**Background**

Small film crews and flying schools, who buy from a catalogue, want a camera drone that a pilot flies by live picture, close to its subject. It is an X8: eight rotors in four coaxial pairs, with 9 inch propellers. The maker is a small machine shop that builds drones. It cannot cut carbon-fibre laminate, and its finest router cutter is 1.5 mm. It will build 200 a year. This is a middle-priced product: cost matters, but less than flying well.

**Goals**

- Carry an action camera 71.8 mm wide, 50.8 high and 24 deep, 153 g, held by its two 3 mm fingers on an M5 cross screw. The camera mount is rated for 0.5 kg.
- Tilt that camera by hand from level to 40° up.
- Carry a pilot's camera, 19 mm wide with M2 threads in its sides, set anywhere from level to 40° up.
- Fly for 0.12 h at a mean 440 W.
- Lift at least four times its weight with all rotors together, and 50 N at any one corner. Rotors run to 14,500 rpm.
- Know its position by satellite.
- Let the owner replace a broken arm or leg with hex keys and a soldering iron, without loosening the other arms.

**Constraints**

- At most 2.4 kg ready to fly with the 153 g camera.
- At most 620 mm wide and 560 mm long over the propeller discs, to fit a transport case.
- Takes the six-cell pack that buyers already own: 22.2 V, 3.3 Ah, 128 x 46 x 40 mm, 510 g, with an XT90 plug rated 90 A lasting and 120 A peak.
- Standing on flat ground, every rotating part is at least 45 mm up, for short grass.
- Used outdoors, on damp ground and in wet air.
- The frame should not ring at hover speed, since that shows in the footage.

**Design reasoning**

**What hover and a hard roll ask for**

I plan on 2.38 kg, or 23.3 N. Four pairs at 50 N would lift 200 N, but at 49 A a motor they would draw 392 A, and the plug allows 120 A. Lift goes roughly with power to the two-thirds, so 200 x (120/392)^(2/3) = 91 N, about 3.9 times the weight. The frame's worst case is therefore one corner at 50 N in a hard roll or pitch; to be safe, I load both corners of one side so.

Hover speed is 14,500 x √(23.3/200) = 4,950 rpm, or 82 Hz.

**Where the discs go**

The motor axes stand 328 mm apart at the front, 310 at the rear and 268 lengthways. Discs of 228 mm then leave 40 mm between front and rear, and measure 556 x 496 mm overall. The body plates are about 300 mm long and waisted, and stay some 15 mm outside the discs, so the body keeps out of the wash.

**Two thin edges for each arm**

A flat arm 25 mm wide must carry 50 N x 140 mm = 7,000 N mm. At 22 MPa it would need to be nearly 9 mm thick, and it would block 25 mm of wash. I use two 5 mm plates on edge, 35° apart in a V. They block 10 mm between them, and the V braces the motors sideways.

Each truss is 25 mm deep at the root and 10 at the tip, with 3 mm bars. At 25 N each, the worst place is the open bay nearest the motors. There, leaving out the help of the taper, 12.5 N on each bar bends it over 8.5 mm (14 MPa), and the arm's own bending adds 8 MPa.

The sheet is glass-epoxy laminate. The router cuts it, with carbide cutters and the dust drawn off, or it is bought cut, and it insulates under open solder pads. Phenolic laminate would save 0.13 kg, but it bears only about 50 MPa, less than a third as much, and would leave the deck almost no margin.

**Clamping the roots**

The trusses stand between a 4 mm bottom plate and a 3 mm deck, 25 mm apart on sixteen standoffs. A root moment of 25 N x 140 mm over 25 mm puts 140 N into each tab. With about 10 mm² bearing, that is 14 MPa.

The truss edges stand 0.04 mm proud of the standoffs, so the deck screws clamp the truss first. An M3 screw also comes up through the lower tab into a captive nut, so arms stay put with the deck off. Slot and shoulder reliefs have a 0.8 mm radius for the 1.5 mm cutter, and lie beside the bearing faces.

**A rotor that pushes both ways**

Full speed takes 0.52 N m. A 28 x 9 mm stator wound for 900 rpm/V gives 10.6 mN m per ampere, so this is 49 A against the kit's 50 A peak. With an estimated torque, and no-load current on top, that isn't shown to suffice: it is to be measured, and a stronger kit taken if it doesn't. Hover needs 0.52 x 23.3/200 = 0.061 N m, against 0.21 N m lasting. At 14,500 rpm the back voltage is 16.1 V, which leaves 6 V of the pack for losses. The propeller is driven directly, with no reducer.

Upper rotors pull away from their bases and lower ones push into theirs, with up to 31 N. One motor serves both because a step in the base separates the two 5 x 11 x 5 bearings. A shaft collar bears on one inner ring, an end screw and washer on the other, and a 4.4 mm spacer lies between.

The base is turned from 7075-T6. The bell is 6061-T6, because its press fits keep it in tension and it must bear that in the wet. The bearings press on the base too, so it must become 6061-T6 unless its stress is shown to be low. Stators, magnets and bearings are bought.

The propellers are moulded in glass-filled nylon, one mould for each hand. A 4.8 g blade with its centre 44 mm out pulls 0.0048 x 0.044 x 1,518² = about 490 N. Root and hub are still to be worked out for this, with the lift's bending and fatigue.

**Splitting the current by level**

Two bought four-channel speed controllers each limit their supply to 45 A lasting and 60 A for 10 s, which puts the plug at its own 90 and 120 A. If one drove the front motors and one the rear, a corner at full lift would ask 98 A of one controller. So one drives all the upper motors and the other all the lower ones, at 49 A each.

Stacking both under the flight controller would take 1.5 + 3 x 7 + 4 = 26.5 mm, more than the 25 mm gap. They lie one behind the other, with the flight controller over the front one, and all motor pads are open from above until it goes on.

The phase leads run along the shoulder trusses under ties. The main leads pass through a grommet in the deck and under a tie that keeps a pull off their pads. The live picture goes out through a bought video transmitter ahead of the boards, which feeds two antennas on the deck.

**Two cameras on one nose**

Two 5 mm plates, 22 mm apart, carry both cameras. The pilot's camera pivots in printed cups whose slots end at 0 and 45°. The action camera's fingers are squeezed in a printed mount by a thumb screw, and swing from below level to 52° up.

With 0.5 kg fitted, the craft pulls 91/26.7 = 3.4 g. That is 17 N acting at most 34 mm from the hinge, or 0.57 N m. Four friction faces at 5 mm radius and a coefficient of 0.2 need 140 N of clamping, or about 0.2 x 140 N x 5 mm = 0.14 N m at the knob, which fingers can give.

The pack sits 43 mm behind centre: 510 g x 43 mm nearly balances 153 g x 159 mm.

**Legs, tail and printed parts**

Legs, cups, mount and tail bracket are nylon powder prints. At 200 craft a year their hollow and leaning shapes do not repay moulds. The 83 mm legs hold the lowest shaft tip 53.5 mm up. They lean toward nose and tail and out under the discs, so that the feet stand about 150 mm apart lengthways and at least 123 across. Leaning toward nose and tail only, they would stand about 70 mm apart across. With the balance some 110 mm up, a side push of 35/110, or a third of the weight, could then tip the craft with blades turning; as built it takes 61/110, or over half. Only the lowest 21 mm of a leg reach under a disc, over 40 mm below the blades. The satellite receiver sits behind the tail, and leans back 20° to lie level in forward flight.

**Building and repairing**

Each motor is screwed to its plate first, because the screw heads end up between the two plates of a pair. Posts and trusses then make an arm. The bottom plate takes the speed controllers and standoffs, then arms, legs, motor wiring, flight controller, nose and tail. The deck closes the body, and the propellers go on last before the pack is plugged in. The lower ones come up from below with their blades turned clear of the feet.

To change an arm, the owner takes off the deck, that corner's leg and the flight controller, which overhangs the front pads, then opens the arm's ties by hand, unsolders six leads and draws two root screws. A leg has three screws of its own, driven from above, so it needs the deck off too.

**Check against the brief**

The model that follows lacks the lightening and the stiffening that lift and ringing ask for below.

- Mass: 2.38 kg estimated against 2.4, of which the pieces make 2.28 and the leads about 0.1. That leaves hardly anything to spare; to be weighed.
- Discs: 556 x 496 mm against 620 x 560. Met.
- Ground clearance: 53.5 mm against 45. Met.
- Endurance: 440 W x 0.12 h = 53 Wh of the pack's 73 Wh. Met on paper; to be flown.
- Lift: missed by a little, by estimate. It is about 3.9 times weight for the 10 s that the current limit allows, about 3.2 after that, and 3.4 at best with a 0.5 kg camera. Four times would ask for a craft of 91/(4 x 9.81) = 2.32 kg, so at least 60 g must come out, and more with the lower current limits below; where is to be worked out. The lift is to be tested, as are 50 N a pair and 14,500 rpm. I ask the buyer whether 10 s is enough, with the 153 g camera.
- Frame at 50 N a corner: to be tested. The trusses stay within about 22 MPa, but I estimate that a phenolic deck would yield at 50 to 56 N, with almost no margin. Free flight should give 20 to 35 MPa. All frame plates are therefore glass-epoxy, over three times as strong, which should take the deck to about 150 N; some 260 cm³ at 0.5 g/cm³ more adds 0.13 kg.
- Ringing: missed with 0.5 kg fitted, by estimate. In phenolic sheet, frame modes at 70 and 78 Hz would sit close to the hover speed. Glass-epoxy, about twice as stiff, should raise them by √2 to 99 and 110 Hz, less what its weight takes, and so clear of the 82 Hz at which the craft hovers with the 153 g camera. But with 0.5 kg fitted the front rotors hover at 14,500 x √(0.58 x 26.7/100) = 5,700 rpm, or 95 Hz, which is hardly clear of the lower mode. The frame must be tried at hover with either camera, and how much stiffer the heavy one needs it is to be worked out.
- Plug current: 90 and 120 A, with nothing to spare. Not shown to be met: the shunts' error and the other boards' 0.5 A may come on top, so the controllers' limits must be set lower, at some cost in lift.
- Camera tilt: 52° and 45° up against 40°. Met.
- Fittings of both cameras and the pack: the pack's 128 x 46 x 40 mm lie free under two straps. Met. The cameras fit as drawn, with 19 mm between the cups and 0.1 mm beside each 3 mm finger, but powder prints vary by more: the first ones are to be tried and their sizes corrected.
- 0.5 kg mount: grip to be tested. That load puts the balance about 21 mm ahead of the centre, and the front rotors then carry 58% of the weight.
- Satellite position: receiver fitted; reception to be tested.
- Repair: missed in part. The other arms stay held by their root screws, but the deck, which clamps them from above, must come off with its sixteen screws, and a new arm also takes a nut spanner. Plain ties would ask for side cutters too, so those on the arms open by hand. Will the buyer accept the spanner, the lifted deck and fresh lacquer on six joints?
- Wet use: to be tested. The bearings have shields only, most screws are blackened steel, and the body is open; where rust shows, sealed bearings and stainless screws must take their place. The boards are to be lacquered on both faces before they go in (not in the model yet), all but pads, sockets and barometer, and their joints once wired, with an acrylic that can be soldered through.
- Cost: not costed. Two propeller moulds for 800 pieces each a year weigh on it.

Two more points stay open. With 0.9 mm of laminate on either side of each root screw, a tab may split: that is to be worked out, and the trusses thickened if need be. And, as on all such craft, there is no fuse: pulling the plug is the only isolation. Will the buyer take that?

design.py (build123d, millimetres) builds the pieces and their assembly, and ends with product, the parts list, where each made piece names the folder of its shop programs. Its other words: bodies: what moves as one, the first standing still; joins: how the copies of a body hold; joints: a tree, each at 0 in the pose drawn; after: joints that move first; holds_by: the pair that keeps a setting, or hand, or load; stops: copies that meet at the end of a range; cables: drawn only; order: each copy with the way it comes from, and how far; show: about six seconds of the product at work; slack: loose by nature, but captive; in_place: wound, tied or threaded where it sits; yearly: how many are made in a year; spec: the ratings, loads, sizes and flows of such a product; turn: leaves its place by turning; drives: what moves each axis; tools: tool points with their payload; balances: it walks, flies, swims or balances; tolerances: datums, sizes and fits that matter, by piece. Part 1 of 3:

FILE: design.py
"""X8 coaxial FPV camera drone with 9 inch propellers. The nose points to -y, the craft's left is +x."""
from functools import cache
from math import atan2, copysign, cos, degrees, radians, sin

from build123d import *


LEG_H, BOTTOM_T, BODY_GAP, DECK_T = 83, 4, 25, 3
FLOOR_Z = LEG_H + BOTTOM_T
DECK_Z = FLOOR_Z + BODY_GAP
TOP_Z = DECK_Z + DECK_T
MID_Z = FLOOR_Z + BODY_GAP / 2
# Left half of both plates, nose to tail: x, y, corner radius
BODY_OUTLINE = [(17, -150, 3), (22, -155, 3), (34, -144, 10), (33.5, -93, 50), (62, -54, 15), (57, -36, 15), (36, -9, 35),
                (36, 22, 25), (57, 36, 10), (54, 53, 12), (25, 88, 70), (21, 131, 20), (24, 142, 4), (14, 147, 4)]
M3_CLEAR, M2_CLEAR = 3.4, 2.4
SLOT_PLAY, SHEET_PLAY = 0.1, 0.3  # of a tab in its slot: along it, and across the sheet's thickness
PINCH, PINCH_BAND = 0.04, 0.025  # an edge stands so much proud of the standoffs and is finished within the band, so that the screws always clamp it
RELIEF_R = 0.8  # corner relief for a 1.5 mm cutter; it lies beside the faces by which a tab bears, and leaves them whole
TAB_LEAD, SLOT_LEAD = 0.5, 0.3
ROOT_HOLE, ROOT_SEAT, ROOT_WINDOW = 3.2, 5, (5.7, 6.5)  # a screw up through the lower tab, and the window for its nut
STANDOFF_D, STANDOFF_PITCH = 6, 16
WASHER_D, WASHER_H, WASHER_BORE, WASHER_SINK_D, WASHER_EDGE = 8.5, 2.2, 3.2, 6.7, 0.6
NOSE_WINDOW = [(3, -84, 2), (13, -112, 4), (11, -121, 3)]
PAD_T = 2
PAD_OUTLINE = [(0, -82, 2), (10, -101, 2), (24, -99, 7), (24, 84, 20), (17, 106, 5)]
PAD_WINDOW = [(19, -20, 2), (4, 0, 3), (19, 22, 2)]  # a triangle on each side makes one X
PAD_WINDOW_Y = (-66, -14, 38)  # only the first goes through the deck
STRAP_W, STRAP_T, STRAP_X, STRAP_SLOT = 20, 1.2, 26.5, (3, 22)
FRONT_STRAP_Y, REAR_STRAP_Y, SPARE_STRAP_Y = 7, 62, -66
JACK_X, JACK_Y, JACK_HOLE, JACK_FLAT = 48, -36, 6.5, 6  # SMA bulkhead, 1/4-36, in the standard D hole
JACK_D, JACK_L, JACK_WASHER, JACK_NUT, JACK_MATE = 6.35, 12, 0.5, 2, 6  # 6.5 of the barrel stay free; IEC 61169-15 asks for 5.54
GROMMET_Y, GROMMET_HOLE, GROMMET_R, GROMMET_LIP = 121, (12, 24), 3, 1.5  # the main plug passes the hole before the grommet goes in
VENT_Y, VENT_SIZE = -62, (12, 20)  # in the bottom plate

# ---- Arms: two trusses in a V carry each pair of motors
FRONT_X, REAR_X, MOTOR_Y = 164, 155, 134
FRONT_SWEEP, REAR_SWEEP, ARM_V = -1, 3.5, 35
TRUSS_L, TRUSS_T, TIP_GAP = 142, 5, 10  # motor axis to root; thickness; depth between the motor plates
TRUSS_ENDS, TRUSS_TAPER = (12, 147.5), (33, 131)
TIP_TAB, ROOT_TAB = (17, 27, 2.4), (137.5, 143.5, 2.8)  # from, to, height
TRUSS_BAYS, TRUSS_BAR, TRUSS_CORNER = (36, 56, 82, 110, 136), 3, 1.1
MOUNT_T, MOUNT_R, POST_SQUARE, EAR_R, FINGER_L, FINGER_W, MOUNT_BLEND = 2.5, 16, 34, 4, 32, 11, 4
MOUNT_Z = TIP_GAP / 2 + MOUNT_T
MOTOR_PCD, MOTOR_OPENING = 19, 8  # the usual foot of 28 mm motors: 4 x M3 on 19

# ---- Motor, 2809 outrunner; heights from its foot
BASE_D, BASE_T, BASE_ARM_W, BASE_HUB_D, BASE_BLEND = 30, 4, 7, 16, 2.2
BRIDGE_W, BRIDGE_GAP, BRIDGE_BLEND = 2.4, 2, 1.6  # a bridge across one bay holds the leads down on the plate, clear of the bell
TUBE_D, TUBE_TOP, SHOULDER_D, STEP_BORE, LEAD_IN, BEARING_PRESS = 13, 15.2, 15, 9.8, 0.3, 0.01
BEARING_BORE, BEARING_D, BEARING_W, BEARING_RING_D, BEARING_CORNER = 5, 11, 5, 6.9, 0.15  # 685ZZ
SHIELD_BACK, SHIELD_STEP_D, SHIELD_STEP_W, SHIELD_GAP = 0.3, 6.5, 0.55, 0.05
BEARING_Z = (0.8, TUBE_TOP - BEARING_W)
SPACER_L = BEARING_Z[1] - BEARING_Z[0] - BEARING_W  # as long as the base's step, so that the end screw clamps the inner rings and not the balls
SPACER_BORE, SPACER_END_D, SPACER_D, SPACER_STEP = 5.1, 6.4, 9.4, 0.4  # its belly keeps it in line until the shaft is in
STATOR_D, STATOR_H, STATOR_Z, TEETH, TOOTH_W, YOKE_D, SHOE_T, COIL_OVER = 28, 9, 6.6, 12, 2.4, 16, 0.8, 1.8
AIR_GAP, POLES, MAGNET_H, MAGNET_GAP, BOND = 0.25, 14, 10, 1.8, 0.04
RING_D, RING_BORE, RING_H, RING_TOP, RING_PRESS = 33.4, 30.9, 11, 16.1, 0.08
BELL_D, BELL_Z, BELL_CEILING, BELL_TOP, BELL_EDGE = 35, 4.5, 18.2, 20, 3.5
SEAT_D, SEAT_Z = 13, 21.5
BOSS_D, HUB_BORE, HUB_LEAD, CEILING_D, CEILING_CORNER = 10, 5.6, 0.2, 31.6, 0.5  # the hub reaches down to the flux ring's shoulder
SPOKES, SPOKE_W, WINDOW_RADII, WINDOW_CORNER = 6, 2.2, (7.5, 15), 1.2
SHAFT_D, SHAFT_TOP, SHAFT_PRESS, COLLAR_D, THREAD_L = 5, 38.5, 0.016, 8, 11.5
JOURNAL_PLAY, SHAFT_SHORT, END_WASHER_T = 0.01, 0.4, 0.5  # the shaft ends inside the lower bearing, so the washer always seats on the ring
SHAFT_END = BEARING_Z[0] + SHAFT_SHORT
END_TAP, END_DRILL, TIP_BORE, TIP_DEPTH = 7, 9, 2, 8

# ---- Propeller, 9 x 5, three blades
BLADES, HUB_D, HUB_H, PROP_BORE, HUB_DRAFT, ROOT_FILLET, CAMBER = 3, 14, 8, 5.1, 0.5, 1, 0.04
POCKET_R, POCKET_W, POCKET_ARC, POCKET_DEPTH = 4.7, 1.6, 40, 5.5  # coring of the hub between the blades
# radius, leading edge, trailing edge, their heights, greatest thickness, thickness of the trailing edge
BLADE = [(4, 4.5, -4, 4, 3.4, 4.8, 3.6), (13, 9, -6.5, 6, 2.2, 4.6, 1.4), (22, 13.5, -10, 8.4, 0.8, 3.8, 0.5), (33, 15, -11.5, 9.6, 0.4, 2.9, 0.5),
         (48, 14.5, -9.5, 9.6, 1, 2.2, 0.5), (64, 13.5, -7, 9.6, 2.8, 1.7, 0.4), (80, 12.5, -5, 9.8, 5.2, 1.4, 0.4), (95, 11, -3, 10.4, 7.4, 1.2, 0.4),
         (105, 9, -2.5, 10.8, 8.6, 1, 0.4), (111, 6, -3, 10.9, 9.3, 0.9, 0.4), (114, 1.5, -3.5, 10.7, 9.8, 0.8, 0.4)]
AEROFOIL = [(0.2969, 0.5), (-0.126, 1), (-0.3516, 2), (0.2843, 3), (-0.1036, 4)]  # NACA four-digit thickness: factor, power
NUT_AF, NUT_H, NUT_FLANGE = 8, 7.1, 11.8  # DIN 6926 M5
# Rotors 1 to 8, upper then lower at each corner: sense seen from above (1 anticlockwise), angle of a blade
ROTORS = [(-1, 80), (1, 80), (1, 14), (-1, 93), (-1, 118), (1, 52), (1, 14), (-1, 75)]  # the lower ones' blades pass beside the feet as they are fitted

# ---- Legs. Rows: height, shift along the truss, shift toward nose or tail, thickness, width, corner radius
LEG = [(0, -29.5, 9, 10, 16, 4), (3, -31, 9, 13, 20, 5.5), (40, -10, 5, 14, 21, 6), (60, -2, 3, 18, 24, 7), (73, 2.5, 1, 27, 28, 7), (LEG_H, 3, 0, 28, 28, 7)]
LEG_WALL, LEG_ROOM, LEG_VENT, HEAD_ROOM = 2.2, (8, 71), 4, 0.4
LEG_SCREWS, LEG_INSERT_L = [(-6.5, 6), (11, 6), (11, -6)], 8  # screws of its own, so that a torn leg leaves the arm clamped
INSERT_D, INSERT_L, INSERT_ROOM = 4, 6, 1

# ---- Nose. Lengths are ahead of the craft's centre
NOSE_GAP, NOSE_T = 22, 5
RING_AT, RING_R, CUP_D = (205, 102), 17, 25
NOSE_OUTLINE = [(124, FLOOR_Z - PINCH, 0), (153, FLOOR_Z - PINCH, 1.2), (153, 81.5, 3), (186, 83, 30), (207, 85.2, 0), (205, 118.9, 0), (199, 119, 8),
                (186, 116, 15), (158, 115.5, 2), (155, DECK_Z + PINCH, 1.2), (124, DECK_Z + PINCH, 0)]
NOSE_TAB = (128, 134, 2.8)
NOSE_OPENING_AT, NOSE_OPENING = (174, 100), (30, 12.5)
NOSE_SCREWS = [(165, 110.7), (183, 110.7)]
CUP_PLAY, CUP_WALL, CUP_FLOOR, CUP_FLANGE_D, KEY_W, KEY_H = 0.2, 1.2, 2, 27.5, 4, 1.4
CUP_WINDOW_R, CUP_WINDOW_W, CUP_WINDOW_ARC = 7.5, 6, (80, 55)  # from, through
PILOT_W, PILOT_LENS_D, PILOT_LENS_L, PILOT_LOCK_R, PILOT_TILT, PILOT_RANGE = 19, 15, 17, 6, 15, 45  # 19 mm micro camera, M2 sides
HINGE_AT, HINGE_R, HINGE_BORE, HINGE_FINGER, HINGE_PLAY = (172.5, 122.5), 7.3, 5.3, 3, 0.1  # action camera fingers, M5
BLOCK_OUTLINE = [(159, 106.7, 1.5), (190, 106.7, 1.5), (190, 118.5, 1.5), (184, 118.5, 1.5), (182, 114.8, 1), (159, 114.8, 1.5)]
FINGERS_HALF, NUT_BOSS, THUMB_L = 2.5 * HINGE_FINGER + 2 * HINGE_PLAY, 4.7, 21
HINGE_INSERT_D = 6  # M5, melted into the boss
ACTION_SIZE, ACTION_LIFT, ACTION_TILT, ACTION_CORNER = (71.8, 24, 50.8), 8.5, 24, 7
ACTION_LENS, ACTION_LENS_OUT, ACTION_SCREEN = 31.5, 7, (-11.5, 30, 27, 29)
ACTION_RINGS, ACTION_MIC, ACTION_RANGE = (7, 12, 17), (24, 12.5), (-72, 28)

# ---- Tail and radios
TAIL_Z, TAIL_WALL, TAIL_CHEEK, TAIL_SLEEVE_D, GPS_W, GPS_H = (94, 106), 2, 4, 10, 22, 6
GPS_AT, GPS_TILT = (190, 99.5), 20  # it leans back, and so lies level in forward flight
ANTENNA_D, ANTENNA_STRAIGHT, ANTENNA_BEND, ANTENNA_LEAN, ANTENNA_TIP = 6, 62, 300, 13, 42
AERIAL_AT, AERIAL_L = 109, 20  # along the rear right truss
AERIAL_RISE, AERIAL_SWEEP = 35, 65  # it leans aft, clear of the propeller above it
GPS_PLUG, GPS_PLUG_IN, GPS_PLUG_PRESS = (7, 5.5, 2.8), 2, 0.06  # JST-SH, 4 pins
TIE_W, TIE_T, TIE_AT = 2.5, 0.9, TRUSS_BAYS[1::2]

# ---- Battery and plugs
PACK_SIZE, PACK_Y, PACK_EDGE = (46, 128, 40), 43, 4
PACK_Z = TOP_Z + PAD_T
PACK_TOP, PACK_FRONT = PACK_Z + PACK_SIZE[2], PACK_Y - PACK_SIZE[1] / 2
STRAP_TOP, STRAP_BULGE, STRAP_TAIL, BUCKLE_WIRE = PACK_TOP + 23, 11, 34, 1.5
XT90_W, XT90_H, XT90_IN, XT90_COLLAR, XT90_CAP, XT90_PINS = 21, 10.5, 17, 4, 12, 11  # XT90 housings with their caps
PLUG_AT, PLUG_DRAW = (12.5, 48), 25  # the mouth of the craft's plug; the pack's plug is drawn so far out of it
PLUG_PIVOT, PLUG_AXIS, PLUG_RISE = (PLUG_AT[0], -16, 210), (0.9, -0.3, -0.35), 32
PACK_LEAD_D, MAIN_D, PHASE_D = 5.2, 6.4, 2  # 10, 8 and 18 AWG silicone wire

# ---- Boards
STACK_SQUARE, BOARD_T, BOARD_HOLE, CLINCH_H, CLINCH_HOLE = 30.5, 1.6, 4, 1.5, 4.2  # the usual soft-mounted 30.5 mm stack
DAMPER_D, DAMPER_SHORT, DAMPER_LONG = 6, 2, 3.4  # a silicone grommet through each hole, with a flange on each face
DAMPER_H = DAMPER_SHORT + BOARD_T + DAMPER_LONG
STACK_Z = FLOOR_Z + CLINCH_H
ESC_Z, FC_Z = STACK_Z + DAMPER_SHORT, STACK_Z + DAMPER_H + DAMPER_LONG
ESC_Y, ESC_SIZE, ESC_PADS_Y, ESC_TAB = (-36, 46), (46, 46), (-10.5, -6.3, -2.1), (6, 27)  # one behind the other: for the upper motors, for the lower
FC_W, FC_FRONT, FC_REAR, FC_CORNER, FC_HOLES_Y, FC_USB_Y = 42, -57, 21, 3, -21.5, 4
FC_Y = ESC_Y[0] - FC_HOLES_Y
FC_SOCKETS = {"upper": (9, FC_FRONT), "lower": (-9, FC_FRONT), "video": (FC_W / 2, -27), "receiver": (-5.5, FC_REAR), "gps": (5.5, FC_REAR)}
VTX_Y, VTX_SIZE, VTX_SQUARE = -100, (33, 33, 13), 25.5  # the usual 25.5 mm video pattern
RX_AT, RX_SIZE = (-15, 92), (11, 18, 4)
CAP_X, CAP_BEHIND, CAP_D, CAP_L = 15, 45, 10, 20
MAIN_TIE_Y = 98  # takes a pull on the battery leads off their pads

ON = (Align.CENTER, Align.CENTER, Align.MIN)
UNDER = (Align.CENTER, Align.CENTER, Align.MAX)
FLIP = Rot(180, 0, 0)

# ---- Places. Corners: front left, front right, rear right, rear left
CORNERS = [(1, -1), (-1, -1), (-1, 1), (1, 1)]


def ray(corner, turn):
    """On a corner's motor axis at z = 0, with x along its end truss, turned toward the shoulder truss."""
    side, end = corner
    angle = radians((FRONT_SWEEP if end < 0 else REAR_SWEEP) + turn)
    return Pos(side * (FRONT_X if end < 0 else REAR_X), end * MOTOR_Y) * Rot(0, 0, degrees(atan2(-end * sin(angle), -side * cos(angle))))


def square(pitch):
    return [Pos(a * pitch / 2, b * pitch / 2) for a, b in CORNERS]


def standoffs(turn):
    return [ray(corner, turn) * Pos(TRUSS_L, side * STANDOFF_PITCH / 2) for corner in CORNERS for side in (1, -1)]


TRUSSES = [ray(corner, turn) for corner in CORNERS for turn in (0, ARM_V)]
END_POSTS, SHOULDER_POSTS = standoffs(0), standoffs(ARM_V)
ARMS = [ray(corner, ARM_V / 2) * Pos(0, 0, MID_Z) for corner in CORNERS]
MOTORS = [arm * way * Pos(0, 0, MOUNT_Z) for arm in ARMS for way in (Pos(), FLIP)]
TAIL_POST = max((post.position for post in END_POSTS), key=lambda p: (round(p.Y), p.X))
PILOT = Pos(0, -RING_AT[0], RING_AT[1]) * Rot(-PILOT_TILT, 0, 0)
HINGE = Pos(0, -HINGE_AT[0], HINGE_AT[1])
ACTION = HINGE * Rot(-ACTION_TILT, 0, 0)
GPS = Pos(0, *GPS_AT) * Rot(-GPS_TILT, 0, 0)
PLUG = Pos(*PLUG_AT, PACK_TOP + XT90_H / 2)
PACK_PLUG = Pos(PLUG_PIVOT) * Location((0, 0, 0), PLUG_AXIS, PLUG_RISE) * Pos(-Vector(PLUG_PIVOT)) * Pos(0, -PLUG_DRAW) * PLUG
ROOTS = [place * Pos(sum(ROOT_TAB[:2]) / 2, 0) for place in TRUSSES] + [Pos(side * (NOSE_GAP + NOSE_T) / 2, -sum(NOSE_TAB[:2]) / 2) * Rot(0, 0, 90) for side in (1, -1)]
LEGS = [ray(corner, ARM_V) * Pos(TRUSS_L, 0) for corner in CORNERS]
LEG_HOLES = [leg * Pos(x, -y if n % 2 else y) for n, leg in enumerate(LEGS) for x, y in LEG_SCREWS]
STACK_HOLES = [Pos(0, y) * place for y in ESC_Y for place in square(STACK_SQUARE)]
JACKS = [Pos(JACK_X, JACK_Y), Pos(-JACK_X, JACK_Y) * Rot(0, 0, 180)]


def half_depth(along):
    """Half the depth of a truss, so far from the motor axis."""
    share = min(max((along - TRUSS_TAPER[0]) / (TRUSS_TAPER[1] - TRUSS_TAPER[0]), 0), 1)
    return (TIP_GAP + share * (BODY_GAP - TIP_GAP)) / 2


AERIAL = ray(CORNERS[2], 0) * Pos(AERIAL_AT, 0, MID_Z + half_depth(AERIAL_AT)) * Rot(0, -degrees(atan2((BODY_GAP - TIP_GAP) / 2, TRUSS_TAPER[1] - TRUSS_TAPER[0])), 0)


# ---- Sketches that several pieces share
def rounded(corners):
    """A polygon of (x, y, radius) corners."""
    turning = sum(a[0] * b[1] - b[0] * a[1] for a, b in zip(corners, corners[1:] + corners[:1]))
    with BuildSketch() as shape:
        Polygon(*[corner[:2] for corner in (corners if turning > 0 else corners[::-1])], align=None)
        for x, y, radius in corners:
            if radius:
                fillet(shape.vertices().sort_by_distance((x, y, 0))[0], radius)
    return shape.sketch


def both_sides(half):
    return half + [(-x, y, radius) for x, y, radius in half[::-1] if x]


def tab_slot(tab, thickness):
    """The slot for a tab, about its middle and along x. Its reliefs lie in the long sides."""
    length, width = tab[1] - tab[0] + SLOT_PLAY, thickness + SHEET_PLAY
    with BuildSketch() as slot:
        Rectangle(length, width)
        with GridLocations(length - 2 * RELIEF_R, width, 2, 2):
            Circle(RELIEF_R)
    return slot.sketch


def tab_pair(tab, middle, half):
    """A tab on each edge of a plate, and the reliefs that undercut its shoulders."""
    start, end, height = tab
    with BuildSketch() as tabs:
        with Locations(((start + end) / 2, middle)):
            RectangleRounded(end - start, 2 * (half + height), TAB_LEAD)
    with BuildSketch() as reliefs:
        with Locations(((start + end) / 2, middle)):
            with GridLocations(end - start + 2 * RELIEF_R, 2 * (half + PINCH), 2, 2):
                Circle(RELIEF_R)
    return tabs.sketch, reliefs.sketch


def nut_window():
    """Holds an ISO 10511 M3 nut by its flats; the nut bears on y = 0."""
    width, height = ROOT_WINDOW
    with BuildSketch() as window:
        Rectangle(width, height, align=(Align.CENTER, Align.MIN))
        fillet(window.vertices().group_by(Axis.Y)[-1], RELIEF_R)
        with Locations((0, RELIEF_R)):
            SlotCenterToCenter(width, 2 * RELIEF_R)
    return window.sketch


def root_hole(tab, edge, thickness):
    """The plane on the end of the tab below an edge, looking up into it, and the depth from there to the nut."""
    return Plane(((tab[0] + tab[1]) / 2, edge - tab[2], thickness / 2), z_dir=(0, 1, 0)), tab[2] + ROOT_SEAT


def slot_mouths(face, places):
    """The edges round the slots at these places, on one face of a plate."""
    wires = face.inner_wires()
    return [edge for place in places for edge in min(wires, key=lambda wire: (wire.bounding_box().center() - place.position).length).edges()]


@cache
def body_sketch():
    """The outline, screw holes and tab slots of deck and bottom plate."""
    outline, root, nose = rounded(both_sides(BODY_OUTLINE)), tab_slot(ROOT_TAB, TRUSS_T), tab_slot(NOSE_TAB, NOSE_T)
    with BuildSketch() as plate:
        add(outline)
        with Locations(*END_POSTS, *SHOULDER_POSTS):
            Circle(M3_CLEAR / 2, mode=Mode.SUBTRACT)
        with Locations(*ROOTS[:len(TRUSSES)]):
            add(root, mode=Mode.SUBTRACT)
        with Locations(*ROOTS[len(TRUSSES):]):
            add(nose, mode=Mode.SUBTRACT)
    return plate.sketch


def d_shape(diameter, over_flat):
    """A circle with a flat toward +y."""
    with BuildSketch() as shape:
        Circle(diameter / 2)
        with Locations((0, over_flat - diameter / 2)):
            Rectangle(diameter, diameter, align=(Align.CENTER, Align.MIN), mode=Mode.SUBTRACT)
    return shape.sketch


def pad_windows(places):
    window = rounded(PAD_WINDOW)
    with BuildSketch() as windows:
        with Locations(*[(0, y) for y in places]):
            add(window)
        mirror(about=Plane.YZ)
    return windows.sketch


# ---- Frame
def make_deck():
    plate, windows, nose_window = body_sketch(), pad_windows(PAD_WINDOW_Y[:1]), rounded(both_sides(NOSE_WINDOW))
    jack_hole = d_shape(JACK_HOLE, JACK_FLAT)
    with BuildPart() as deck:
        with BuildSketch():
            add(plate)
            add([windows, nose_window], mode=Mode.SUBTRACT)
            with Locations(*[(side * STRAP_X, y) for side in (1, -1) for y in (SPARE_STRAP_Y, FRONT_STRAP_Y, REAR_STRAP_Y)]):
                RectangleRounded(*STRAP_SLOT, 1.2, mode=Mode.SUBTRACT)
            with Locations(*JACKS):
                add(jack_hole, mode=Mode.SUBTRACT)
            with Locations((0, GROMMET_Y)):
                RectangleRounded(*GROMMET_HOLE, GROMMET_R, mode=Mode.SUBTRACT)
        extrude(amount=DECK_T)
        chamfer(slot_mouths(deck.faces().sort_by(Axis.Z)[0], ROOTS), SLOT_LEAD)
    return deck.part


def make_bottom_plate():
    plate = body_sketch()
    with BuildPart() as bottom:
        with BuildSketch():
            add(plate)
            with Locations((0, VENT_Y)):
                RectangleRounded(*VENT_SIZE, 5, mode=Mode.SUBTRACT)
            with Locations(*STACK_HOLES):
                Circle(CLINCH_HOLE / 2, mode=Mode.SUBTRACT)
            with Locations(*LEG_HOLES):
                Circle(M3_CLEAR / 2, mode=Mode.SUBTRACT)
            with Locations((0, VTX_Y)):
                with Locations(*square(VTX_SQUARE)):
                    Circle(M2_CLEAR / 2, mode=Mode.SUBTRACT)
            for x, y, held in [*[(CAP_X, y + CAP_BEHIND, CAP_D) for y in ESC_Y], (0, MAIN_TIE_Y, 2 * MAIN_D)]:
                with Locations((x, y)):
                    with GridLocations(held + 2.4, 0, 2, 1):
                        RectangleRounded(2.4, TIE_W + 2.5, 1.1, mode=Mode.SUBTRACT)  # for a cable tie
        extrude(amount=BOTTOM_T)
        chamfer(slot_mouths(bottom.faces().sort_by(Axis.Z)[-1], ROOTS), SLOT_LEAD)
    return bottom.part


def truss_windows(slope):
    """One opening in the first bay and two triangles in each of the others, drawn between the bars' centre lines."""
    def node(along, side):
        return along, slope * side * (half_depth(along) - TRUSS_BAR / 2)

    bays = list(zip(TRUSS_BAYS, TRUSS_BAYS[1:]))
    cells = [[node(a, -1), node(b, -1), node(b, 1), node(a, 1)] for a, b in bays[:1]]
    for a, b in bays[1:]:
        cells += [[node(a, -1), node(b, -1), node(b, 1)], [node(a, -1), node(b, 1), node(a, 1)]]
    windows = []
    for cell in cells:
        with BuildSketch() as window:
            Polygon(*cell[::slope], align=None)
            offset(amount=-TRUSS_BAR / 2, kind=Kind.INTERSECTION)
            fillet(window.vertices(), TRUSS_CORNER)
        windows.append(window.sketch)
    return windows


def truss_plate(slope):
    """Its y points up; slope: 1 if the diagonals rise toward the root, -1 if they fall."""
    edge = [(along, -half_depth(along) - PINCH) for along in (TRUSS_ENDS[0], *TRUSS_TAPER, TRUSS_ENDS[1])]
    tabs, windows = [tab_pair(TIP_TAB, 0, TIP_GAP / 2), tab_pair(ROOT_TAB, 0, BODY_GAP / 2)], truss_windows(slope)
    seat, (tab_end, depth) = nut_window(), root_hole(ROOT_TAB, -BODY_GAP / 2, TRUSS_T)
    with BuildPart() as truss:
        with BuildSketch():
            Polygon(*edge, *[(x, -y) for x, y in edge[::-1]], align=None)
            for tab, reliefs in tabs:
                add(tab)
                add(reliefs, mode=Mode.SUBTRACT)
            add(windows, mode=Mode.SUBTRACT)
            with Locations((tab_end.origin.X, ROOT_SEAT - BODY_GAP / 2)):
                add(seat, mode=Mode.SUBTRACT)
        extrude(amount=TRUSS_T)
        with Locations(tab_end):
            Cylinder(ROOT_HOLE / 2, depth, align=ON, mode=Mode.SUBTRACT)
    return truss.part


def make_truss():
    return truss_plate(1)


def make_front_truss():
    return truss_plate(-1)


def make_motor_plate():
    slot, slots = tab_slot(TIP_TAB, TRUSS_T), [Rot(0, 0, side * ARM_V / 2) * Pos(sum(TIP_TAB[:2]) / 2, 0) for side in (1, -1)]
    ear = POST_SQUARE / 2 ** 0.5
    with BuildPart() as plate:
        with BuildSketch() as outline:
            Circle(MOUNT_R)
            for angle in (45, -45):
                SlotCenterToCenter(2 * ear, 2 * EAR_R, rotation=angle)
            inner = rounded([(0, 0, 0), (POST_SQUARE / 2 + 1.5, -POST_SQUARE / 2 - 5.2, 0), (FINGER_L + 1, -FINGER_W - 2, 4), (FINGER_L - 3, 0, 8),
                             (FINGER_L + 1, FINGER_W + 2, 4), (POST_SQUARE / 2 + 1.5, POST_SQUARE / 2 + 5.2, 0)])
            add(inner)
            fillet([v for v in outline.vertices() if abs(Vector(v).length - MOUNT_R) < 0.01 and abs(v.Y) > 1], MOUNT_BLEND)
            with Locations(*square(POST_SQUARE)):
                Circle(M3_CLEAR / 2, mode=Mode.SUBTRACT)
            with PolarLocations(MOTOR_PCD / 2, 4, 45):
                Circle(M3_CLEAR / 2, mode=Mode.SUBTRACT)
            Circle(MOTOR_OPENING / 2, mode=Mode.SUBTRACT)
            with Locations(*slots):
                add(slot, mode=Mode.SUBTRACT)
        extrude(amount=MOUNT_T)
        chamfer(slot_mouths(plate.faces().sort_by(Axis.Z)[0], slots), SLOT_LEAD)
    return plate.part


def make_nose_plate():
    outline, (tabs, reliefs) = rounded(NOSE_OUTLINE), tab_pair(NOSE_TAB, MID_Z, BODY_GAP / 2)
    seat, (tab_end, depth) = nut_window(), root_hole(NOSE_TAB, FLOOR_Z, NOSE_T)
    with BuildPart() as plate:
        with BuildSketch():
            add([outline, tabs])
            add(reliefs, mode=Mode.SUBTRACT)
            with Locations(RING_AT):
                Circle(RING_R)
                Circle(CUP_D / 2, mode=Mode.SUBTRACT)
                RectangleRounded(CUP_D / 2 + KEY_H, KEY_W, 1.1, rotation=180 + PILOT_RANGE / 2, align=(Align.MIN, Align.CENTER), mode=Mode.SUBTRACT)
            with Locations(NOSE_OPENING_AT):
                RectangleRounded(*NOSE_OPENING, 3, mode=Mode.SUBTRACT)
            with Locations(*NOSE_SCREWS):
                Circle(M3_CLEAR / 2, mode=Mode.SUBTRACT)
            with Locations((tab_end.origin.X, FLOOR_Z + ROOT_SEAT)):
                add(seat, mode=Mode.SUBTRACT)
        extrude(amount=NOSE_T)
        with Locations(tab_end):
            Cylinder(ROOT_HOLE / 2, depth, align=ON, mode=Mode.SUBTRACT)
    return plate.part


def make_battery_pad():
    outline, windows = rounded(both_sides(PAD_OUTLINE)), pad_windows(PAD_WINDOW_Y)
    with BuildPart() as pad:
        with BuildSketch():
            add(outline)
            add(windows, mode=Mode.SUBTRACT)
        extrude(amount=PAD_T)
    return pad.part


def leg_row(height):
    low, high = next(pair for pair in zip(LEG, LEG[1:]) if pair[1][0] >= height)
    return [a + (b - a) * (height - low[0]) / (high[0] - low[0]) for a, b in zip(low, high)]


def leg_body(rows, wall):
    with BuildPart() as body:
        for height, along, across, thickness, width, radius in rows:
            with BuildSketch(Plane((along, across, height))):
                RectangleRounded(thickness - 2 * wall, width - 2 * wall, radius - wall)
        loft(ruled=True)
    return body.part


@cache
def make_leg_a():
    """Front left and rear right."""
    skin, room = leg_body(LEG, 0), leg_body([leg_row(LEG_ROOM[0]), *LEG[2:4], leg_row(LEG_ROOM[1])], LEG_WALL)
    with BuildPart() as leg:
        add(skin)
        add(room, mode=Mode.SUBTRACT)
        with BuildSketch(Plane.XY.offset(LEG_H)):  # room for the heads of the frame's screws
            with Locations((sum(ROOT_TAB[:2]) / 2 - TRUSS_L, 0)):
                Circle(WASHER_D / 2 + HEAD_ROOM)
            SlotCenterToCenter(STANDOFF_PITCH, STANDOFF_D + HEAD_ROOM, rotation=90)
        extrude(amount=-WASHER_H - HEAD_ROOM, mode=Mode.SUBTRACT)
        with Locations((0, 0, LEG_H)):
            Cylinder(LEG_VENT / 2, LEG_H - LEG_ROOM[1] + 1, align=UNDER, mode=Mode.SUBTRACT)  # lets the powder out
            with Locations(*LEG_SCREWS):
                Cylinder(INSERT_D / 2, LEG_INSERT_L + INSERT_ROOM, align=UNDER, mode=Mode.SUBTRACT)
        with Locations((*leg_row(LEG_ROOM[0])[1:3], 0)):
            Cylinder(LEG_VENT / 2, LEG_ROOM[0] + 1, align=ON, mode=Mode.SUBTRACT)  # drain
    return leg.part


def make_leg_b():
    """Front right and rear left."""
    return mirror(make_leg_a(), Plane.XZ)


def make_camera_cup():
    """Its floor lies against the camera, on z = 0; key and slot point along x."""
    flange = (NOSE_GAP - PILOT_W) / 2
    radius = CUP_D / 2 - CUP_PLAY
    with BuildPart() as cup:
        Cylinder(CUP_FLANGE_D / 2, flange, align=ON)
        with BuildSketch():
            Circle(radius)
            RectangleRounded(radius + KEY_H, KEY_W - 2 * CUP_PLAY, 1, align=(Align.MIN, Align.CENTER))
        extrude(amount=flange + NOSE_T)
        chamfer(cup.edges().group_by(Axis.Z)[-1], LEAD_IN)
        with Locations((0, 0, CUP_FLOOR)):
            Cylinder(radius - CUP_WALL, NOSE_T, align=ON, mode=Mode.SUBTRACT)
        sweep_angle = PILOT_RANGE - degrees((M2_CLEAR - 2) / PILOT_LOCK_R)
        with BuildSketch():
            Circle(M2_CLEAR / 2)
            with BuildLine(mode=Mode.PRIVATE):
                way = CenterArc((0, 0), PILOT_LOCK_R, -sweep_angle / 2, sweep_angle)
            SlotArc(way, M2_CLEAR)
            for side in (1, -1):
                with BuildLine(mode=Mode.PRIVATE):
                    way = CenterArc((0, 0), CUP_WINDOW_R, side * CUP_WINDOW_ARC[0], side * CUP_WINDOW_ARC[1])
                SlotArc(way, CUP_WINDOW_W)
        extrude(amount=CUP_FLOOR, mode=Mode.SUBTRACT)
    return cup.part


def make_camera_mount():
    """About the hinge's axis, x."""
    def from_hinge(ahead, height):
        return HINGE_AT[0] - ahead, height - HINGE_AT[1]

    block = rounded([(*from_hinge(ahead, height), radius) for ahead, height, radius in BLOCK_OUTLINE])
    foot = from_hinge(*BLOCK_OUTLINE[-1][:2])[1]
    with BuildPart() as mount:
        with BuildSketch(Plane.YZ):
            add(block)
        extrude(amount=NOSE_GAP / 2, both=True)
        pitch = 2 * (HINGE_FINGER + HINGE_PLAY)
        for middle in (-pitch, 0, pitch):
            with BuildSketch(Plane.YZ.offset(middle)):
                Circle(HINGE_R)
                Rectangle(2 * HINGE_R, 1 - foot, align=(Align.CENTER, Align.MAX))
            extrude(amount=HINGE_FINGER / 2, both=True)
        with BuildSketch(Plane.YZ.offset(FINGERS_HALF)):
            Circle(HINGE_R - 1)
        extrude(amount=NUT_BOSS)
        with BuildSketch(Plane.YZ.offset(FINGERS_HALF + NUT_BOSS)):
            Circle(HINGE_INSERT_D / 2)
        extrude(amount=-INSERT_L, mode=Mode.SUBTRACT)  # the thumb screw draws the insert onto this step
        Cylinder(HINGE_BORE / 2, NOSE_GAP, rotation=(0, 90, 0), mode=Mode.SUBTRACT)
        with Locations(*[(0, *from_hinge(*screw)) for screw in NOSE_SCREWS]):
            Cylinder(INSERT_D / 2, NOSE_GAP, rotation=(0, 90, 0), mode=Mode.SUBTRACT)
    return mount.part


def make_tail_bracket():
    """Two sleeves slide over the last standoffs; two cheeks carry a tray for the satellite receiver."""
    tray = GPS_W + 2 * TAIL_WALL
    root, end = [(TAIL_POST.Y, z) for z in TAIL_Z], [tuple((GPS * Pos(0, 3 - tray / 2, z)).position)[1:] for z in (-GPS_H, GPS_H)]
    with BuildPart() as bracket:
        with Locations((0, TAIL_POST.Y, FLOOR_Z)):
            with GridLocations(2 * TAIL_POST.X, 0, 2, 1):
                Cylinder(TAIL_SLEEVE_D / 2, BODY_GAP, align=ON)
        with BuildSketch(*[Plane.YZ.offset(side * (tray - TAIL_CHEEK) / 2) for side in (1, -1)]):
            Polygon(root[0], *end, root[1], align=None)
        extrude(amount=TAIL_CHEEK / 2, both=True)
        with BuildSketch(Plane(GPS)):
            RectangleRounded(tray, tray, 3)
        extrude(amount=GPS_H, both=True)
        with Locations(GPS):
            Box(GPS_W + 0.4, GPS_W + 0.4, GPS_H, align=ON, mode=Mode.SUBTRACT)
            Box(GPS_W - 6, GPS_W - 6, GPS_H, align=UNDER, mode=Mode.SUBTRACT)
            with Locations((0, -tray / 2, (GPS_H - 2) / 2)):
                Box(GPS_PLUG[0] + 1, 3 * TAIL_WALL, GPS_PLUG[2] + 0.6, mode=Mode.SUBTRACT)  # for its plug
        with Locations((0, TAIL_POST.Y, FLOOR_Z)):
            with GridLocations(2 * TAIL_POST.X, 0, 2, 1):
                Cylinder(STANDOFF_D / 2 + 0.2, BODY_GAP, align=ON, mode=Mode.SUBTRACT)
                Cone(STANDOFF_D / 2 + 0.7, STANDOFF_D / 2, 0.7, align=ON, mode=Mode.SUBTRACT)
    return bracket.part


# ---- Motor
def base_bays():
    """The openings between the base's four arms, for air and the leads."""
    with BuildSketch() as bays:
        Circle(BASE_D / 2 + 4)
        Circle(BASE_HUB_D / 2, mode=Mode.SUBTRACT)
        for angle in (45, -45):
            Rectangle(2 * BASE_D, BASE_ARM_W, rotation=angle, mode=Mode.SUBTRACT)
        fillet([v for v in bays.vertices() if Vector(v).length < BASE_D / 2], BASE_BLEND)
    return bays.sketch


def lead_window():
    """What the bridge leaves open of the bay toward +x."""
    bay = base_bays().faces().sort_by(Axis.X)[-1]
    with BuildSketch() as window:
        add(bay)
        Circle(BASE_D / 2 - BRIDGE_W, mode=Mode.INTERSECT)
        fillet(window.vertices().group_by(Axis.X)[-1], BRIDGE_BLEND)
    return window.sketch


def make_motor_base():
    seat, step, tube = (BEARING_D - BEARING_PRESS) / 2, STEP_BORE / 2, TUBE_D / 2
    low, bays, window = BEARING_Z[0] + BEARING_W, base_bays().faces().sort_by(Axis.X), lead_window()
    with BuildPart() as base:
        with BuildSketch(Plane.XZ):
            Polygon((seat + LEAD_IN, 0), (BASE_D / 2, 0), (BASE_D / 2, BASE_T), (SHOULDER_D / 2, BASE_T), (SHOULDER_D / 2, STATOR_Z), (tube, STATOR_Z),
                    (tube, TUBE_TOP - LEAD_IN), (tube - LEAD_IN, TUBE_TOP), (seat + LEAD_IN, TUBE_TOP), (seat, TUBE_TOP - LEAD_IN), (seat, BEARING_Z[1]),
                    (step, BEARING_Z[1]), (step, low), (seat, low), (seat, LEAD_IN), align=None)
        revolve(axis=Axis.Z)
        extrude([*bays[:-1], window.face()], amount=BASE_T, mode=Mode.SUBTRACT)
        extrude(bays[-1], amount=BRIDGE_GAP, mode=Mode.SUBTRACT)
        with PolarLocations(MOTOR_PCD / 2, 4, 45):
            Cylinder(1.5, BASE_T, align=ON, mode=Mode.SUBTRACT)  # M3
    return base.part


def bell_windows():
    with BuildSketch() as windows:
        Circle(WINDOW_RADII[1])
        Circle(WINDOW_RADII[0], mode=Mode.SUBTRACT)
        with PolarLocations(0, SPOKES):
            Rectangle(BELL_D / 2, SPOKE_W, align=(Align.MIN, Align.CENTER), mode=Mode.SUBTRACT)
        fillet(windows.vertices(), WINDOW_CORNER)
    return windows.sketch


def make_motor_bell():
    windows = bell_windows()
    rim, seat, ring, boss, bore = BELL_D / 2, SEAT_D / 2, RING_D / 2, BOSS_D / 2, HUB_BORE / 2
    section = rounded([(ring + LEAD_IN, BELL_Z, 0), (rim, BELL_Z, 0), (rim, BELL_TOP, BELL_EDGE), (seat + SEAT_Z - BELL_TOP, BELL_TOP, 0), (seat, SEAT_Z, 0),
                       (bore, SEAT_Z, 0), (bore, RING_TOP + HUB_LEAD, 0), (bore + HUB_LEAD, RING_TOP, 0), (boss, RING_TOP, 0), (boss, BELL_CEILING, CEILING_CORNER),
                       (CEILING_D / 2, BELL_CEILING, CEILING_CORNER), (CEILING_D / 2, RING_TOP, 0), (ring, RING_TOP, 0), (ring, BELL_Z + LEAD_IN, 0)])
    with BuildPart() as bell:
        with BuildSketch(Plane.XZ):
            add(section)
        revolve(axis=Axis.Z)
        with BuildSketch(Plane.XY.offset(BELL_CEILING)):
            add(windows)
        extrude(amount=SEAT_Z - BELL_CEILING, mode=Mode.SUBTRACT)
    return bell.part


def shaft_outline(stock=0):
    """Radius and height, from the lower end up: journal, collar, seat of the bell, M5 stud. The collar meets the inner ring only."""
    journal, seat, stud = (BEARING_BORE - JOURNAL_PLAY) / 2 + stock, (HUB_BORE + SHAFT_PRESS) / 2 + stock, SHAFT_D / 2
    return [(journal - LEAD_IN, SHAFT_END), (journal, SHAFT_END + LEAD_IN), (journal, TUBE_TOP), (SHIELD_STEP_D / 2, TUBE_TOP), (COLLAR_D / 2, TUBE_TOP + LEAD_IN),
            (COLLAR_D / 2, RING_TOP), (seat, RING_TOP), (seat, SEAT_Z - 0.4), (stud, SEAT_Z), (stud, SHAFT_TOP - 0.5), (stud - 0.5, SHAFT_TOP)]


def make_motor_shaft():
    with BuildPart() as shaft:
        with BuildSketch(Plane.XZ):
            Polygon((0, SHAFT_END), *shaft_outline(), (0, SHAFT_TOP), align=None)
        revolve(axis=Axis.Z)
        with Locations((0, 0, SHAFT_END)):
            Cylinder(1.5, END_TAP, align=ON, mode=Mode.SUBTRACT)  # M3
            Cylinder(1.25, END_DRILL, align=ON, mode=Mode.SUBTRACT)
        with Locations((0, 0, SHAFT_TOP)):
            Cylinder(TIP_BORE / 2, TIP_DEPTH, align=UNDER, mode=Mode.SUBTRACT)
    return shaft.part


def make_bearing_spacer():
    with BuildPart() as spacer:
        Cylinder(SPACER_END_D / 2, SPACER_L, align=ON)
        with Locations((0, 0, SPACER_STEP)):
            Cylinder(SPACER_D / 2, SPACER_L - 2 * SPACER_STEP, align=ON)
        Cylinder(SPACER_BORE / 2, SPACER_L, align=ON, mode=Mode.SUBTRACT)
    return spacer.part


def make_flux_ring():
    with BuildPart() as ring:
        with Locations((0, 0, RING_TOP)):
            Cylinder((RING_D + RING_PRESS) / 2, RING_H, align=UNDER)
        chamfer(ring.edges().group_by(Axis.Z)[-1], LEAD_IN)
        with Locations((0, 0, RING_TOP)):
            Cylinder(RING_BORE / 2, RING_H, align=UNDER, mode=Mode.SUBTRACT)
    return ring.part


def make_magnet_set():
    # Fourteen loose arc magnets of alternate poles, each bonded into the flux ring; a thin web makes them one piece
    outer, inner = (RING_BORE - BOND) / 2, STATOR_D / 2 + AIR_GAP
    with BuildPart() as magnets:
        with BuildSketch(Plane.XY.offset(STATOR_Z + (STATOR_H - MAGNET_H) / 2)):
            Circle(outer)
            Circle(inner, mode=Mode.SUBTRACT)
            with PolarLocations(outer - 0.3, POLES):
                Rectangle(2, MAGNET_GAP, align=(Align.MAX, Align.CENTER), mode=Mode.SUBTRACT)
        extrude(amount=MAGNET_H)
    return magnets.part


def make_stator_core():
    with BuildPart() as core:
        with BuildSketch(Plane.XY.offset(STATOR_Z)):
            Circle(STATOR_D / 2)
            Circle(STATOR_D / 2 - SHOE_T, mode=Mode.SUBTRACT)
            with PolarLocations(STATOR_D / 2, TEETH, 180 / TEETH):
                Rectangle(3, 1.6, mode=Mode.SUBTRACT)
            with PolarLocations(0, TEETH):
                Rectangle(STATOR_D / 2 - SHOE_T / 2, TOOTH_W, align=(Align.MIN, Align.CENTER))
            Circle(YOKE_D / 2)
            Circle((TUBE_D + BOND) / 2, mode=Mode.SUBTRACT)
        extrude(amount=STATOR_H)
        chamfer(core.edges().filter_by(GeomType.CIRCLE).sort_by(SortBy.RADIUS)[:2], 0.2)
    return core.part


def make_stator_winding():
    inner, outer, middle = YOKE_D / 2 + 0.2, STATOR_D / 2 - SHOE_T - 0.5, STATOR_Z + STATOR_H / 2
    with BuildPart() as coil:
        for radius, width in ((inner, TOOTH_W + 1.8), (outer, TOOTH_W + 3.8)):
            with BuildSketch(Plane.YZ.offset(radius)):
                with Locations((0, middle)):
                    RectangleRounded(width, STATOR_H + 2 * COIL_OVER, 1.8)
        loft()
        with Locations((0, 0, middle)):
            Box(STATOR_D, TOOTH_W, STATOR_H, mode=Mode.SUBTRACT)
    with BuildPart() as winding:
        with PolarLocations(0, TEETH):
            add(coil.part)
        with BuildSketch(Plane.XY.offset(STATOR_Z - COIL_OVER + 0.4)):  # the links from coil to coil
            Circle(inner + 1.6)
            Circle(inner + 0.6, mode=Mode.SUBTRACT)
        extrude(amount=0.9)
    return winding.part


def make_bearing_inner_ring():
    # The shields' lips run in a step at each end. The balls, which carry it in the outer ring, are left out
    with BuildPart() as ring:
        add(sleeve(SHIELD_STEP_D, BEARING_BORE, BEARING_W))
        add(sleeve(BEARING_RING_D, BEARING_BORE, BEARING_W - 2 * SHIELD_STEP_W, SHIELD_STEP_W))
        chamfer(ring.edges().filter_by(GeomType.CIRCLE).sort_by(SortBy.RADIUS)[:2], BEARING_CORNER)
    return ring.part


def make_bearing_outer_ring():
    with BuildPart() as ring:
        Cylinder(BEARING_D / 2, BEARING_W, align=ON)
        chamfer(ring.edges().filter_by(GeomType.CIRCLE), BEARING_CORNER)
        Cylinder(SHIELD_STEP_D / 2 + SHIELD_GAP, BEARING_W, align=ON, mode=Mode.SUBTRACT)
        with Locations((0, 0, BEARING_W / 2)):
            Cylinder(BEARING_RING_D / 2 + SHIELD_GAP, BEARING_W - 2 * (SHIELD_STEP_W - SHIELD_GAP), mode=Mode.SUBTRACT)
        with Locations((0, 0, 0), (0, 0, BEARING_W)):
            Cylinder(BEARING_D / 2 - 0.9, 2 * SHIELD_BACK, mode=Mode.SUBTRACT)  # the shields lie back
    return ring.part


# ---- Propellers
def blade_point(row, share, lift=0):
    """So far along the chord from the leading edge: on the blade's back (lift 1), camber line (0) or face (-1)."""
    radius, lead, trail, lead_z, trail_z, thickness, edge = row
    camber = lead_z + share * (trail_z - lead_z) + 4 * CAMBER * (lead - trail) * share * (1 - share)
    half = lift and 5 * (thickness - 0.3 * edge) * sum(factor * share ** power for factor, power in AEROFOIL) + share * edge / 2
    return Vector(radius, lead - share * (lead - trail), camber + lift * half)


def blade_section(row, steps=7):
    """One curve from the trailing edge, round the nose and back."""
    points = [blade_point(row, (k / steps) ** 2, copysign(1, k)) for k in range(-steps, steps + 1)]
    return Face(Wire([Edge.make_spline(points, parameters=list(range(len(points)))), Edge.make_line(points[-1], points[0])]))


@cache
def make_propeller_ccw():
    sections, half = [blade_section(row) for row in BLADE], radians(180 / BLADES)
    with BuildPart() as blade:  # with its sector of the hub
        with BuildSketch():
            with Locations(Rot(0, 0, 180)):
                Circle(HUB_D / 2)
        extrude(amount=HUB_H, taper=HUB_DRAFT)
        loft(sections)
        fillet([edge for edge in blade.edges().filter_by(GeomType.BSPLINE) if edge.bounding_box().max.X < HUB_D / 2], ROOT_FILLET)
        for side in (1, -1):
            split(bisect_by=Plane((0, 0, 0), z_dir=(sin(half), side * cos(half), 0)))
    with BuildPart() as propeller:
        with PolarLocations(0, BLADES):
            add(blade.part)
        Cylinder(PROP_BORE / 2, HUB_H, align=ON, mode=Mode.SUBTRACT)
        with BuildSketch(Plane.XY.offset(HUB_H)):
            with BuildLine(mode=Mode.PRIVATE):
                way = CenterArc((0, 0), POCKET_R, -POCKET_ARC / 2, POCKET_ARC)
            with PolarLocations(0, BLADES, 180 / BLADES):
                SlotArc(way, POCKET_W)
        extrude(amount=-POCKET_DEPTH, taper=1, mode=Mode.SUBTRACT)
    return propeller.part


def make_propeller_cw():
    return mirror(make_propeller_ccw(), Plane.XZ)


def make_flight_controller():
    with BuildPart() as board:
        with BuildSketch():
            with Locations((0, (FC_FRONT + FC_REAR) / 2)):
                RectangleRounded(FC_W, FC_REAR - FC_FRONT, FC_CORNER)
            with Locations((0, FC_HOLES_Y)):
                with Locations(*square(STACK_SQUARE)):
                    Circle(BOARD_HOLE / 2, mode=Mode.SUBTRACT)
        extrude(amount=BOARD_T)
    return board.part


# ---- Standard parts
def sleeve(outside, bore, length, start=0):
    with BuildPart() as part:
        with BuildSketch(Plane.XY.offset(start)):
            Circle(outside / 2)
            Circle(bore / 2, mode=Mode.SUBTRACT)
        extrude(amount=length)
    return part.part


def screw(thread, length, head, key, socket):
    """head: its outline (radius, height) from the shank up."""
    top = head[-1][1]
    with BuildPart() as part:
        with BuildSketch(Plane.XZ):
            Polygon((0, -length), (thread / 2 - 0.3, -length), (thread / 2, 0.3 - length), *head, (0, top), align=None)
        revolve(axis=Axis.Z)
        with BuildSketch(Plane.XY.offset(top)):
            RegularPolygon(key / 2, 6, major_radius=False)
        extrude(amount=-socket, mode=Mode.SUBTRACT)
    return part.part


def button_screw(length):
    return screw(3, length, [(1.5, 0), (2.85, 0), (2.85, 0.3), (2.3, 1.1), (1.3, 1.65)], 2, 1.1)  # ISO 7380 M3


def countersunk_screw(length):
    return screw(3, length, [(1.5, -1.85), (WASHER_SINK_D / 2, 0)], 2, 1.1)  # ISO 10642 M3


def cap_screw(length):
    return screw(2, length, [(1, 0), (1.9, 0), (1.9, 2)], 1.5, 1)  # ISO 4762 M2


def nut(thread, flats, height, collar=0, flange=0):
    with BuildPart() as part:
        with BuildSketch():
            RegularPolygon(flats / 2, 6, major_radius=False)
        extrude(amount=height)
        if collar:
            Cylinder(flats / 2 - 0.25, collar, align=ON)
            fillet(part.edges().group_by(Axis.Z)[-1], 0.5)
        if flange:
            Cylinder(flange / 2, 1, align=ON)
        Cylinder(thread / 2, 3 * height, align=ON, mode=Mode.SUBTRACT)
    return part.part


def make_deck_washer():
    sink = (WASHER_SINK_D - WASHER_BORE) / 2
    with BuildPart() as washer:
        Cylinder(WASHER_D / 2, WASHER_H, align=ON)
        chamfer(washer.edges().group_by(Axis.Z)[-1], WASHER_EDGE)
        Cylinder(WASHER_BORE / 2, WASHER_H, align=ON, mode=Mode.SUBTRACT)
        with Locations((0, 0, WASHER_H)):
            Cone(WASHER_BORE / 2, WASHER_SINK_D / 2, sink, align=UNDER, mode=Mode.SUBTRACT)  # ISO 10642 M3 head
    return washer.part

def make_press_nut():
    with BuildPart() as part:
        Cylinder(3.15, CLINCH_H, align=ON)
        Cylinder(CLINCH_HOLE / 2, 0.9, align=UNDER)
        Cylinder(1.5, 4 * CLINCH_H, mode=Mode.SUBTRACT)
    return part.part


def make_grommet():
    width, length = GROMMET_HOLE
    with BuildPart() as grommet:
        with BuildSketch(Plane.XY.offset(-GROMMET_LIP)):
            RectangleRounded(width + 2 * GROMMET_LIP, length + 2 * GROMMET_LIP, GROMMET_R + GROMMET_LIP)
        extrude(amount=DECK_T + 2 * GROMMET_LIP)
        fillet(grommet.edges().filter_by(Plane.XY), 0.8)
        with BuildSketch():  # the groove
            Rectangle(2 * width, 2 * length)
            RectangleRounded(width, length, GROMMET_R, mode=Mode.SUBTRACT)
        extrude(amount=DECK_T, mode=Mode.SUBTRACT)
        with BuildSketch():
            RectangleRounded(width - 2 * GROMMET_LIP, length - 2 * GROMMET_LIP, GROMMET_R - GROMMET_LIP)
        extrude(amount=2 * DECK_T, both=True, mode=Mode.SUBTRACT)
    return grommet.part


def make_stack_damper():
    """It stands on its short flange."""
    with BuildPart() as damper:
        add(sleeve(DAMPER_D, 3, DAMPER_H))
        add(sleeve(DAMPER_D, BOARD_HOLE, BOARD_T, DAMPER_SHORT), mode=Mode.SUBTRACT)
    return damper.part


def band(corners, thickness, width, extra=None):
    """A strap or tie round the corners (x, z, radius), across y."""
    inside = rounded(corners)
    with BuildPart() as loop:
        with BuildSketch(Plane.XZ):
            add(inside)
            offset(amount=thickness)
            if extra:
                add(extra)
            add(inside, mode=Mode.SUBTRACT)
        extrude(amount=width / 2, both=True)
    return loop.part


def cable_tie(corners, head_at):
    return band(corners, TIE_T, TIE_W, rounded([(head_at[0] + 1.9 * a, head_at[1] + 1.6 * b, 0.4) for a, b in CORNERS]))


def make_lead_tie(along):
    """Round a truss and the six phase leads that lie low on its inner face."""
    half, face, leads = half_depth(along + TIE_W / 2), TRUSS_T / 2, 2 * PHASE_D + 0.5
    corners = [(-face, -half, 0), (face + leads, -half, 1), (face + leads, 3 * PHASE_D + 0.8 - half, 1), (face, half, 0), (-face, half, 0)]
    return cable_tie(corners, (face + leads + 1.9, 3 - half))


def make_aerial_tie():
    depth, face = 2 * half_depth(AERIAL_AT + TIE_W) + 0.1, TRUSS_T / 2
    return cable_tie([(-face, -depth, 0), (face, -depth, 0), (face, 3, 1), (-face, 3, 1)], (face + 1.9, 2))


def make_floor_tie(width, height):
    """Through two slots of the bottom plate, and round what lies on it."""
    side, radius = width / 2, height / 2 - 0.01
    return cable_tie([(-side, -BOTTOM_T, 0), (side, -BOTTOM_T, 0), (side, height, radius), (-side, height, radius)], (0, height + 1.6))


# ---- Bought units
def strap(over, tail=None):
    """Through the deck's slots, under the deck, and round the pack and what lies on it."""
    slot, side = STRAP_X - STRAP_SLOT[0] / 2, PACK_SIZE[0] / 2
    corners = [(-slot, DECK_Z, 0), (slot, DECK_Z, 0), (slot, PACK_Z + 1, 0), *over, (-side, PACK_TOP, PACK_EDGE), (-side, PACK_Z + 8, 0), (-slot, PACK_Z + 1, 0)]
    return band(corners, STRAP_T, STRAP_W, tail)


def make_front_strap():
    # It lies loosely over the leads, and is drawn tight on the pack before a flight
    side = PACK_SIZE[0] / 2
    tail = rounded([(side - 6, STRAP_TOP, 0), (side + STRAP_TAIL, STRAP_TOP, 0), (side + STRAP_TAIL, STRAP_TOP + STRAP_T, 0), (side - 6, STRAP_TOP + STRAP_T, 0)])
    return strap([(side, PACK_Z + 8, 0), (side, PACK_TOP - PACK_EDGE, 0), (side + STRAP_BULGE, STRAP_TOP, 2), (side - 13, STRAP_TOP, 10)], tail)


def make_rear_strap():
    side, top = PACK_SIZE[0] / 2, PACK_TOP + XT90_H
    return strap([(side, PACK_Z + 8, 0), (side, top, 0.5), (PLUG_AT[0] - XT90_W / 2 - 1, top, 2)])


def make_strap_buckle():
    """A wire loop round the strap, in the plane z = 0."""
    with BuildPart() as buckle:
        with BuildSketch(mode=Mode.PRIVATE) as way:
            SlotOverall(STRAP_W + 2 * BUCKLE_WIRE + 0.2, STRAP_T + BUCKLE_WIRE, rotation=90)
        with BuildSketch(Plane.XZ):
            with Locations(((STRAP_T + BUCKLE_WIRE) / 2, 0)):
                Circle(BUCKLE_WIRE / 2)
        sweep(path=way.wire())
    return buckle.part


def make_battery():
    with BuildPart() as pack:
        Box(*PACK_SIZE, align=ON)
        fillet(pack.edges(), PACK_EDGE)
    return pack.part


def make_balance_plug():
    with BuildPart() as plug:
        Box(17.5, 4, 7)  # JST-XH, 7 pins
        with Locations((0, -2, 0)):
            with GridLocations(2.5, 0, 7, 1):
                Box(1.2, 1.6, 4, mode=Mode.SUBTRACT)
    return plug.part


def xt90(shroud):
    """Half of an XT90 pair, behind its mating plane y = 0: with a shroud and pins, or with a tongue and sockets."""
    def outline(less):
        w, h = XT90_W / 2 - less, XT90_H / 2 - less
        return rounded([(-w, -h, 0.8), (w - 2.5, -h, 0.8), (w, 2.5 - h, 0.8), (w, h - 2.5, 0.8), (w - 2.5, h, 0.8), (-w, h, 0.8)])

    outside, cap, tongue, length = outline(0), outline(0.5), outline(1 if shroud else 1.05), XT90_COLLAR + shroud * XT90_IN
    with BuildPart() as housing:
        with BuildSketch(Plane.XZ):
            add(outside)
        extrude(amount=length)
        with BuildSketch(Plane.XZ.offset(length)):  # the cap over the solder cups
            add(cap)
        extrude(amount=XT90_CAP)
        with BuildSketch(*[Plane.XZ.offset(length + 2.5 * k) for k in range(4)]):  # its seam and finger grooves
            add(cap)
            offset(amount=-0.4, mode=Mode.SUBTRACT)
        extrude(amount=0.9, mode=Mode.SUBTRACT)
        with BuildSketch(Plane.XZ):
            add(tongue)
            with GridLocations(XT90_PINS, 0, 2, 1):
                Circle(2.25, mode=Mode.SUBTRACT)
        extrude(amount=XT90_IN if shroud else -XT90_IN, mode=Mode.SUBTRACT if shroud else Mode.ADD)
        if not shroud:
            chamfer(housing.faces().sort_by(Axis.Y)[-1].outer_wire().edges(), 0.5)
    return housing.part


def make_speed_controller():
    width, length = ESC_SIZE
    with BuildPart() as board:
        with BuildSketch():
            RectangleRounded(width, length, 3)
            with Locations((0, ESC_TAB[1] - 1)):
                with GridLocations(2 * ESC_TAB[0], 0, 2, 1):
                    RectangleRounded(8, 10, 1.5)  # battery pads
            with Locations(*square(STACK_SQUARE)):
                Circle(BOARD_HOLE / 2, mode=Mode.SUBTRACT)
        extrude(amount=BOARD_T)
        with Locations((0, 0, BOARD_T)):
            with GridLocations(5.8, 5.8, 6, 4):
                Box(5, 5, 1, align=ON)  # 24 MOSFETs
            with Locations(*[(side * (width / 2 - 2), end * y) for side, end in CORNERS for y in ESC_PADS_Y]):
                Box(3.6, 3, 0.3, align=ON)  # 12 motor pads
            with Locations((0, 2.2 - length / 2)):
                Box(10, 4.3, 2.9, align=ON)  # JST-SH socket, 8 pins
        with GridLocations(14, 14, 2, 2):
            Box(5, 5, 0.9, align=UNDER)  # a controller for each channel
    return board.part


def make_capacitor():
    with BuildPart() as can:
        Cylinder(CAP_D / 2, CAP_L, rotation=(90, 0, 0))
        fillet(can.edges().filter_by(GeomType.CIRCLE), 0.6)
    return can.part


def make_video_transmitter():
    with BuildPart() as unit:
        with BuildSketch():
            RectangleRounded(*VTX_SIZE[:2], 3)
        extrude(amount=VTX_SIZE[2])
        with Locations((0, 0, VTX_SIZE[2])):
            with GridLocations(3.6, 0, 7, 1):
                Box(2, VTX_SIZE[1], 2.5, align=UNDER, mode=Mode.SUBTRACT)  # cooling fins
        with Locations(*square(VTX_SQUARE)):
            Cylinder(1, 4.5, align=ON, mode=Mode.SUBTRACT)
    return unit.part


def make_receiver():
    with BuildPart() as unit:
        Box(*RX_SIZE, align=ON)
        fillet(unit.edges().filter_by(Axis.Y), 1)
    return unit.part


def make_receiver_aerial():
    with BuildPart() as aerial:
        with Locations((-1, 0, 0)):
            Box(10, 3, 3, align=ON)
        fillet(aerial.edges().filter_by(Axis.X), 0.8)
        with Locations(Pos(-4.5, 0, 1.5) * Rot(0, 0, -AERIAL_SWEEP) * Rot(0, AERIAL_RISE - 90, 0)):
            Cylinder(0.9, AERIAL_L, align=ON)
    return aerial.part
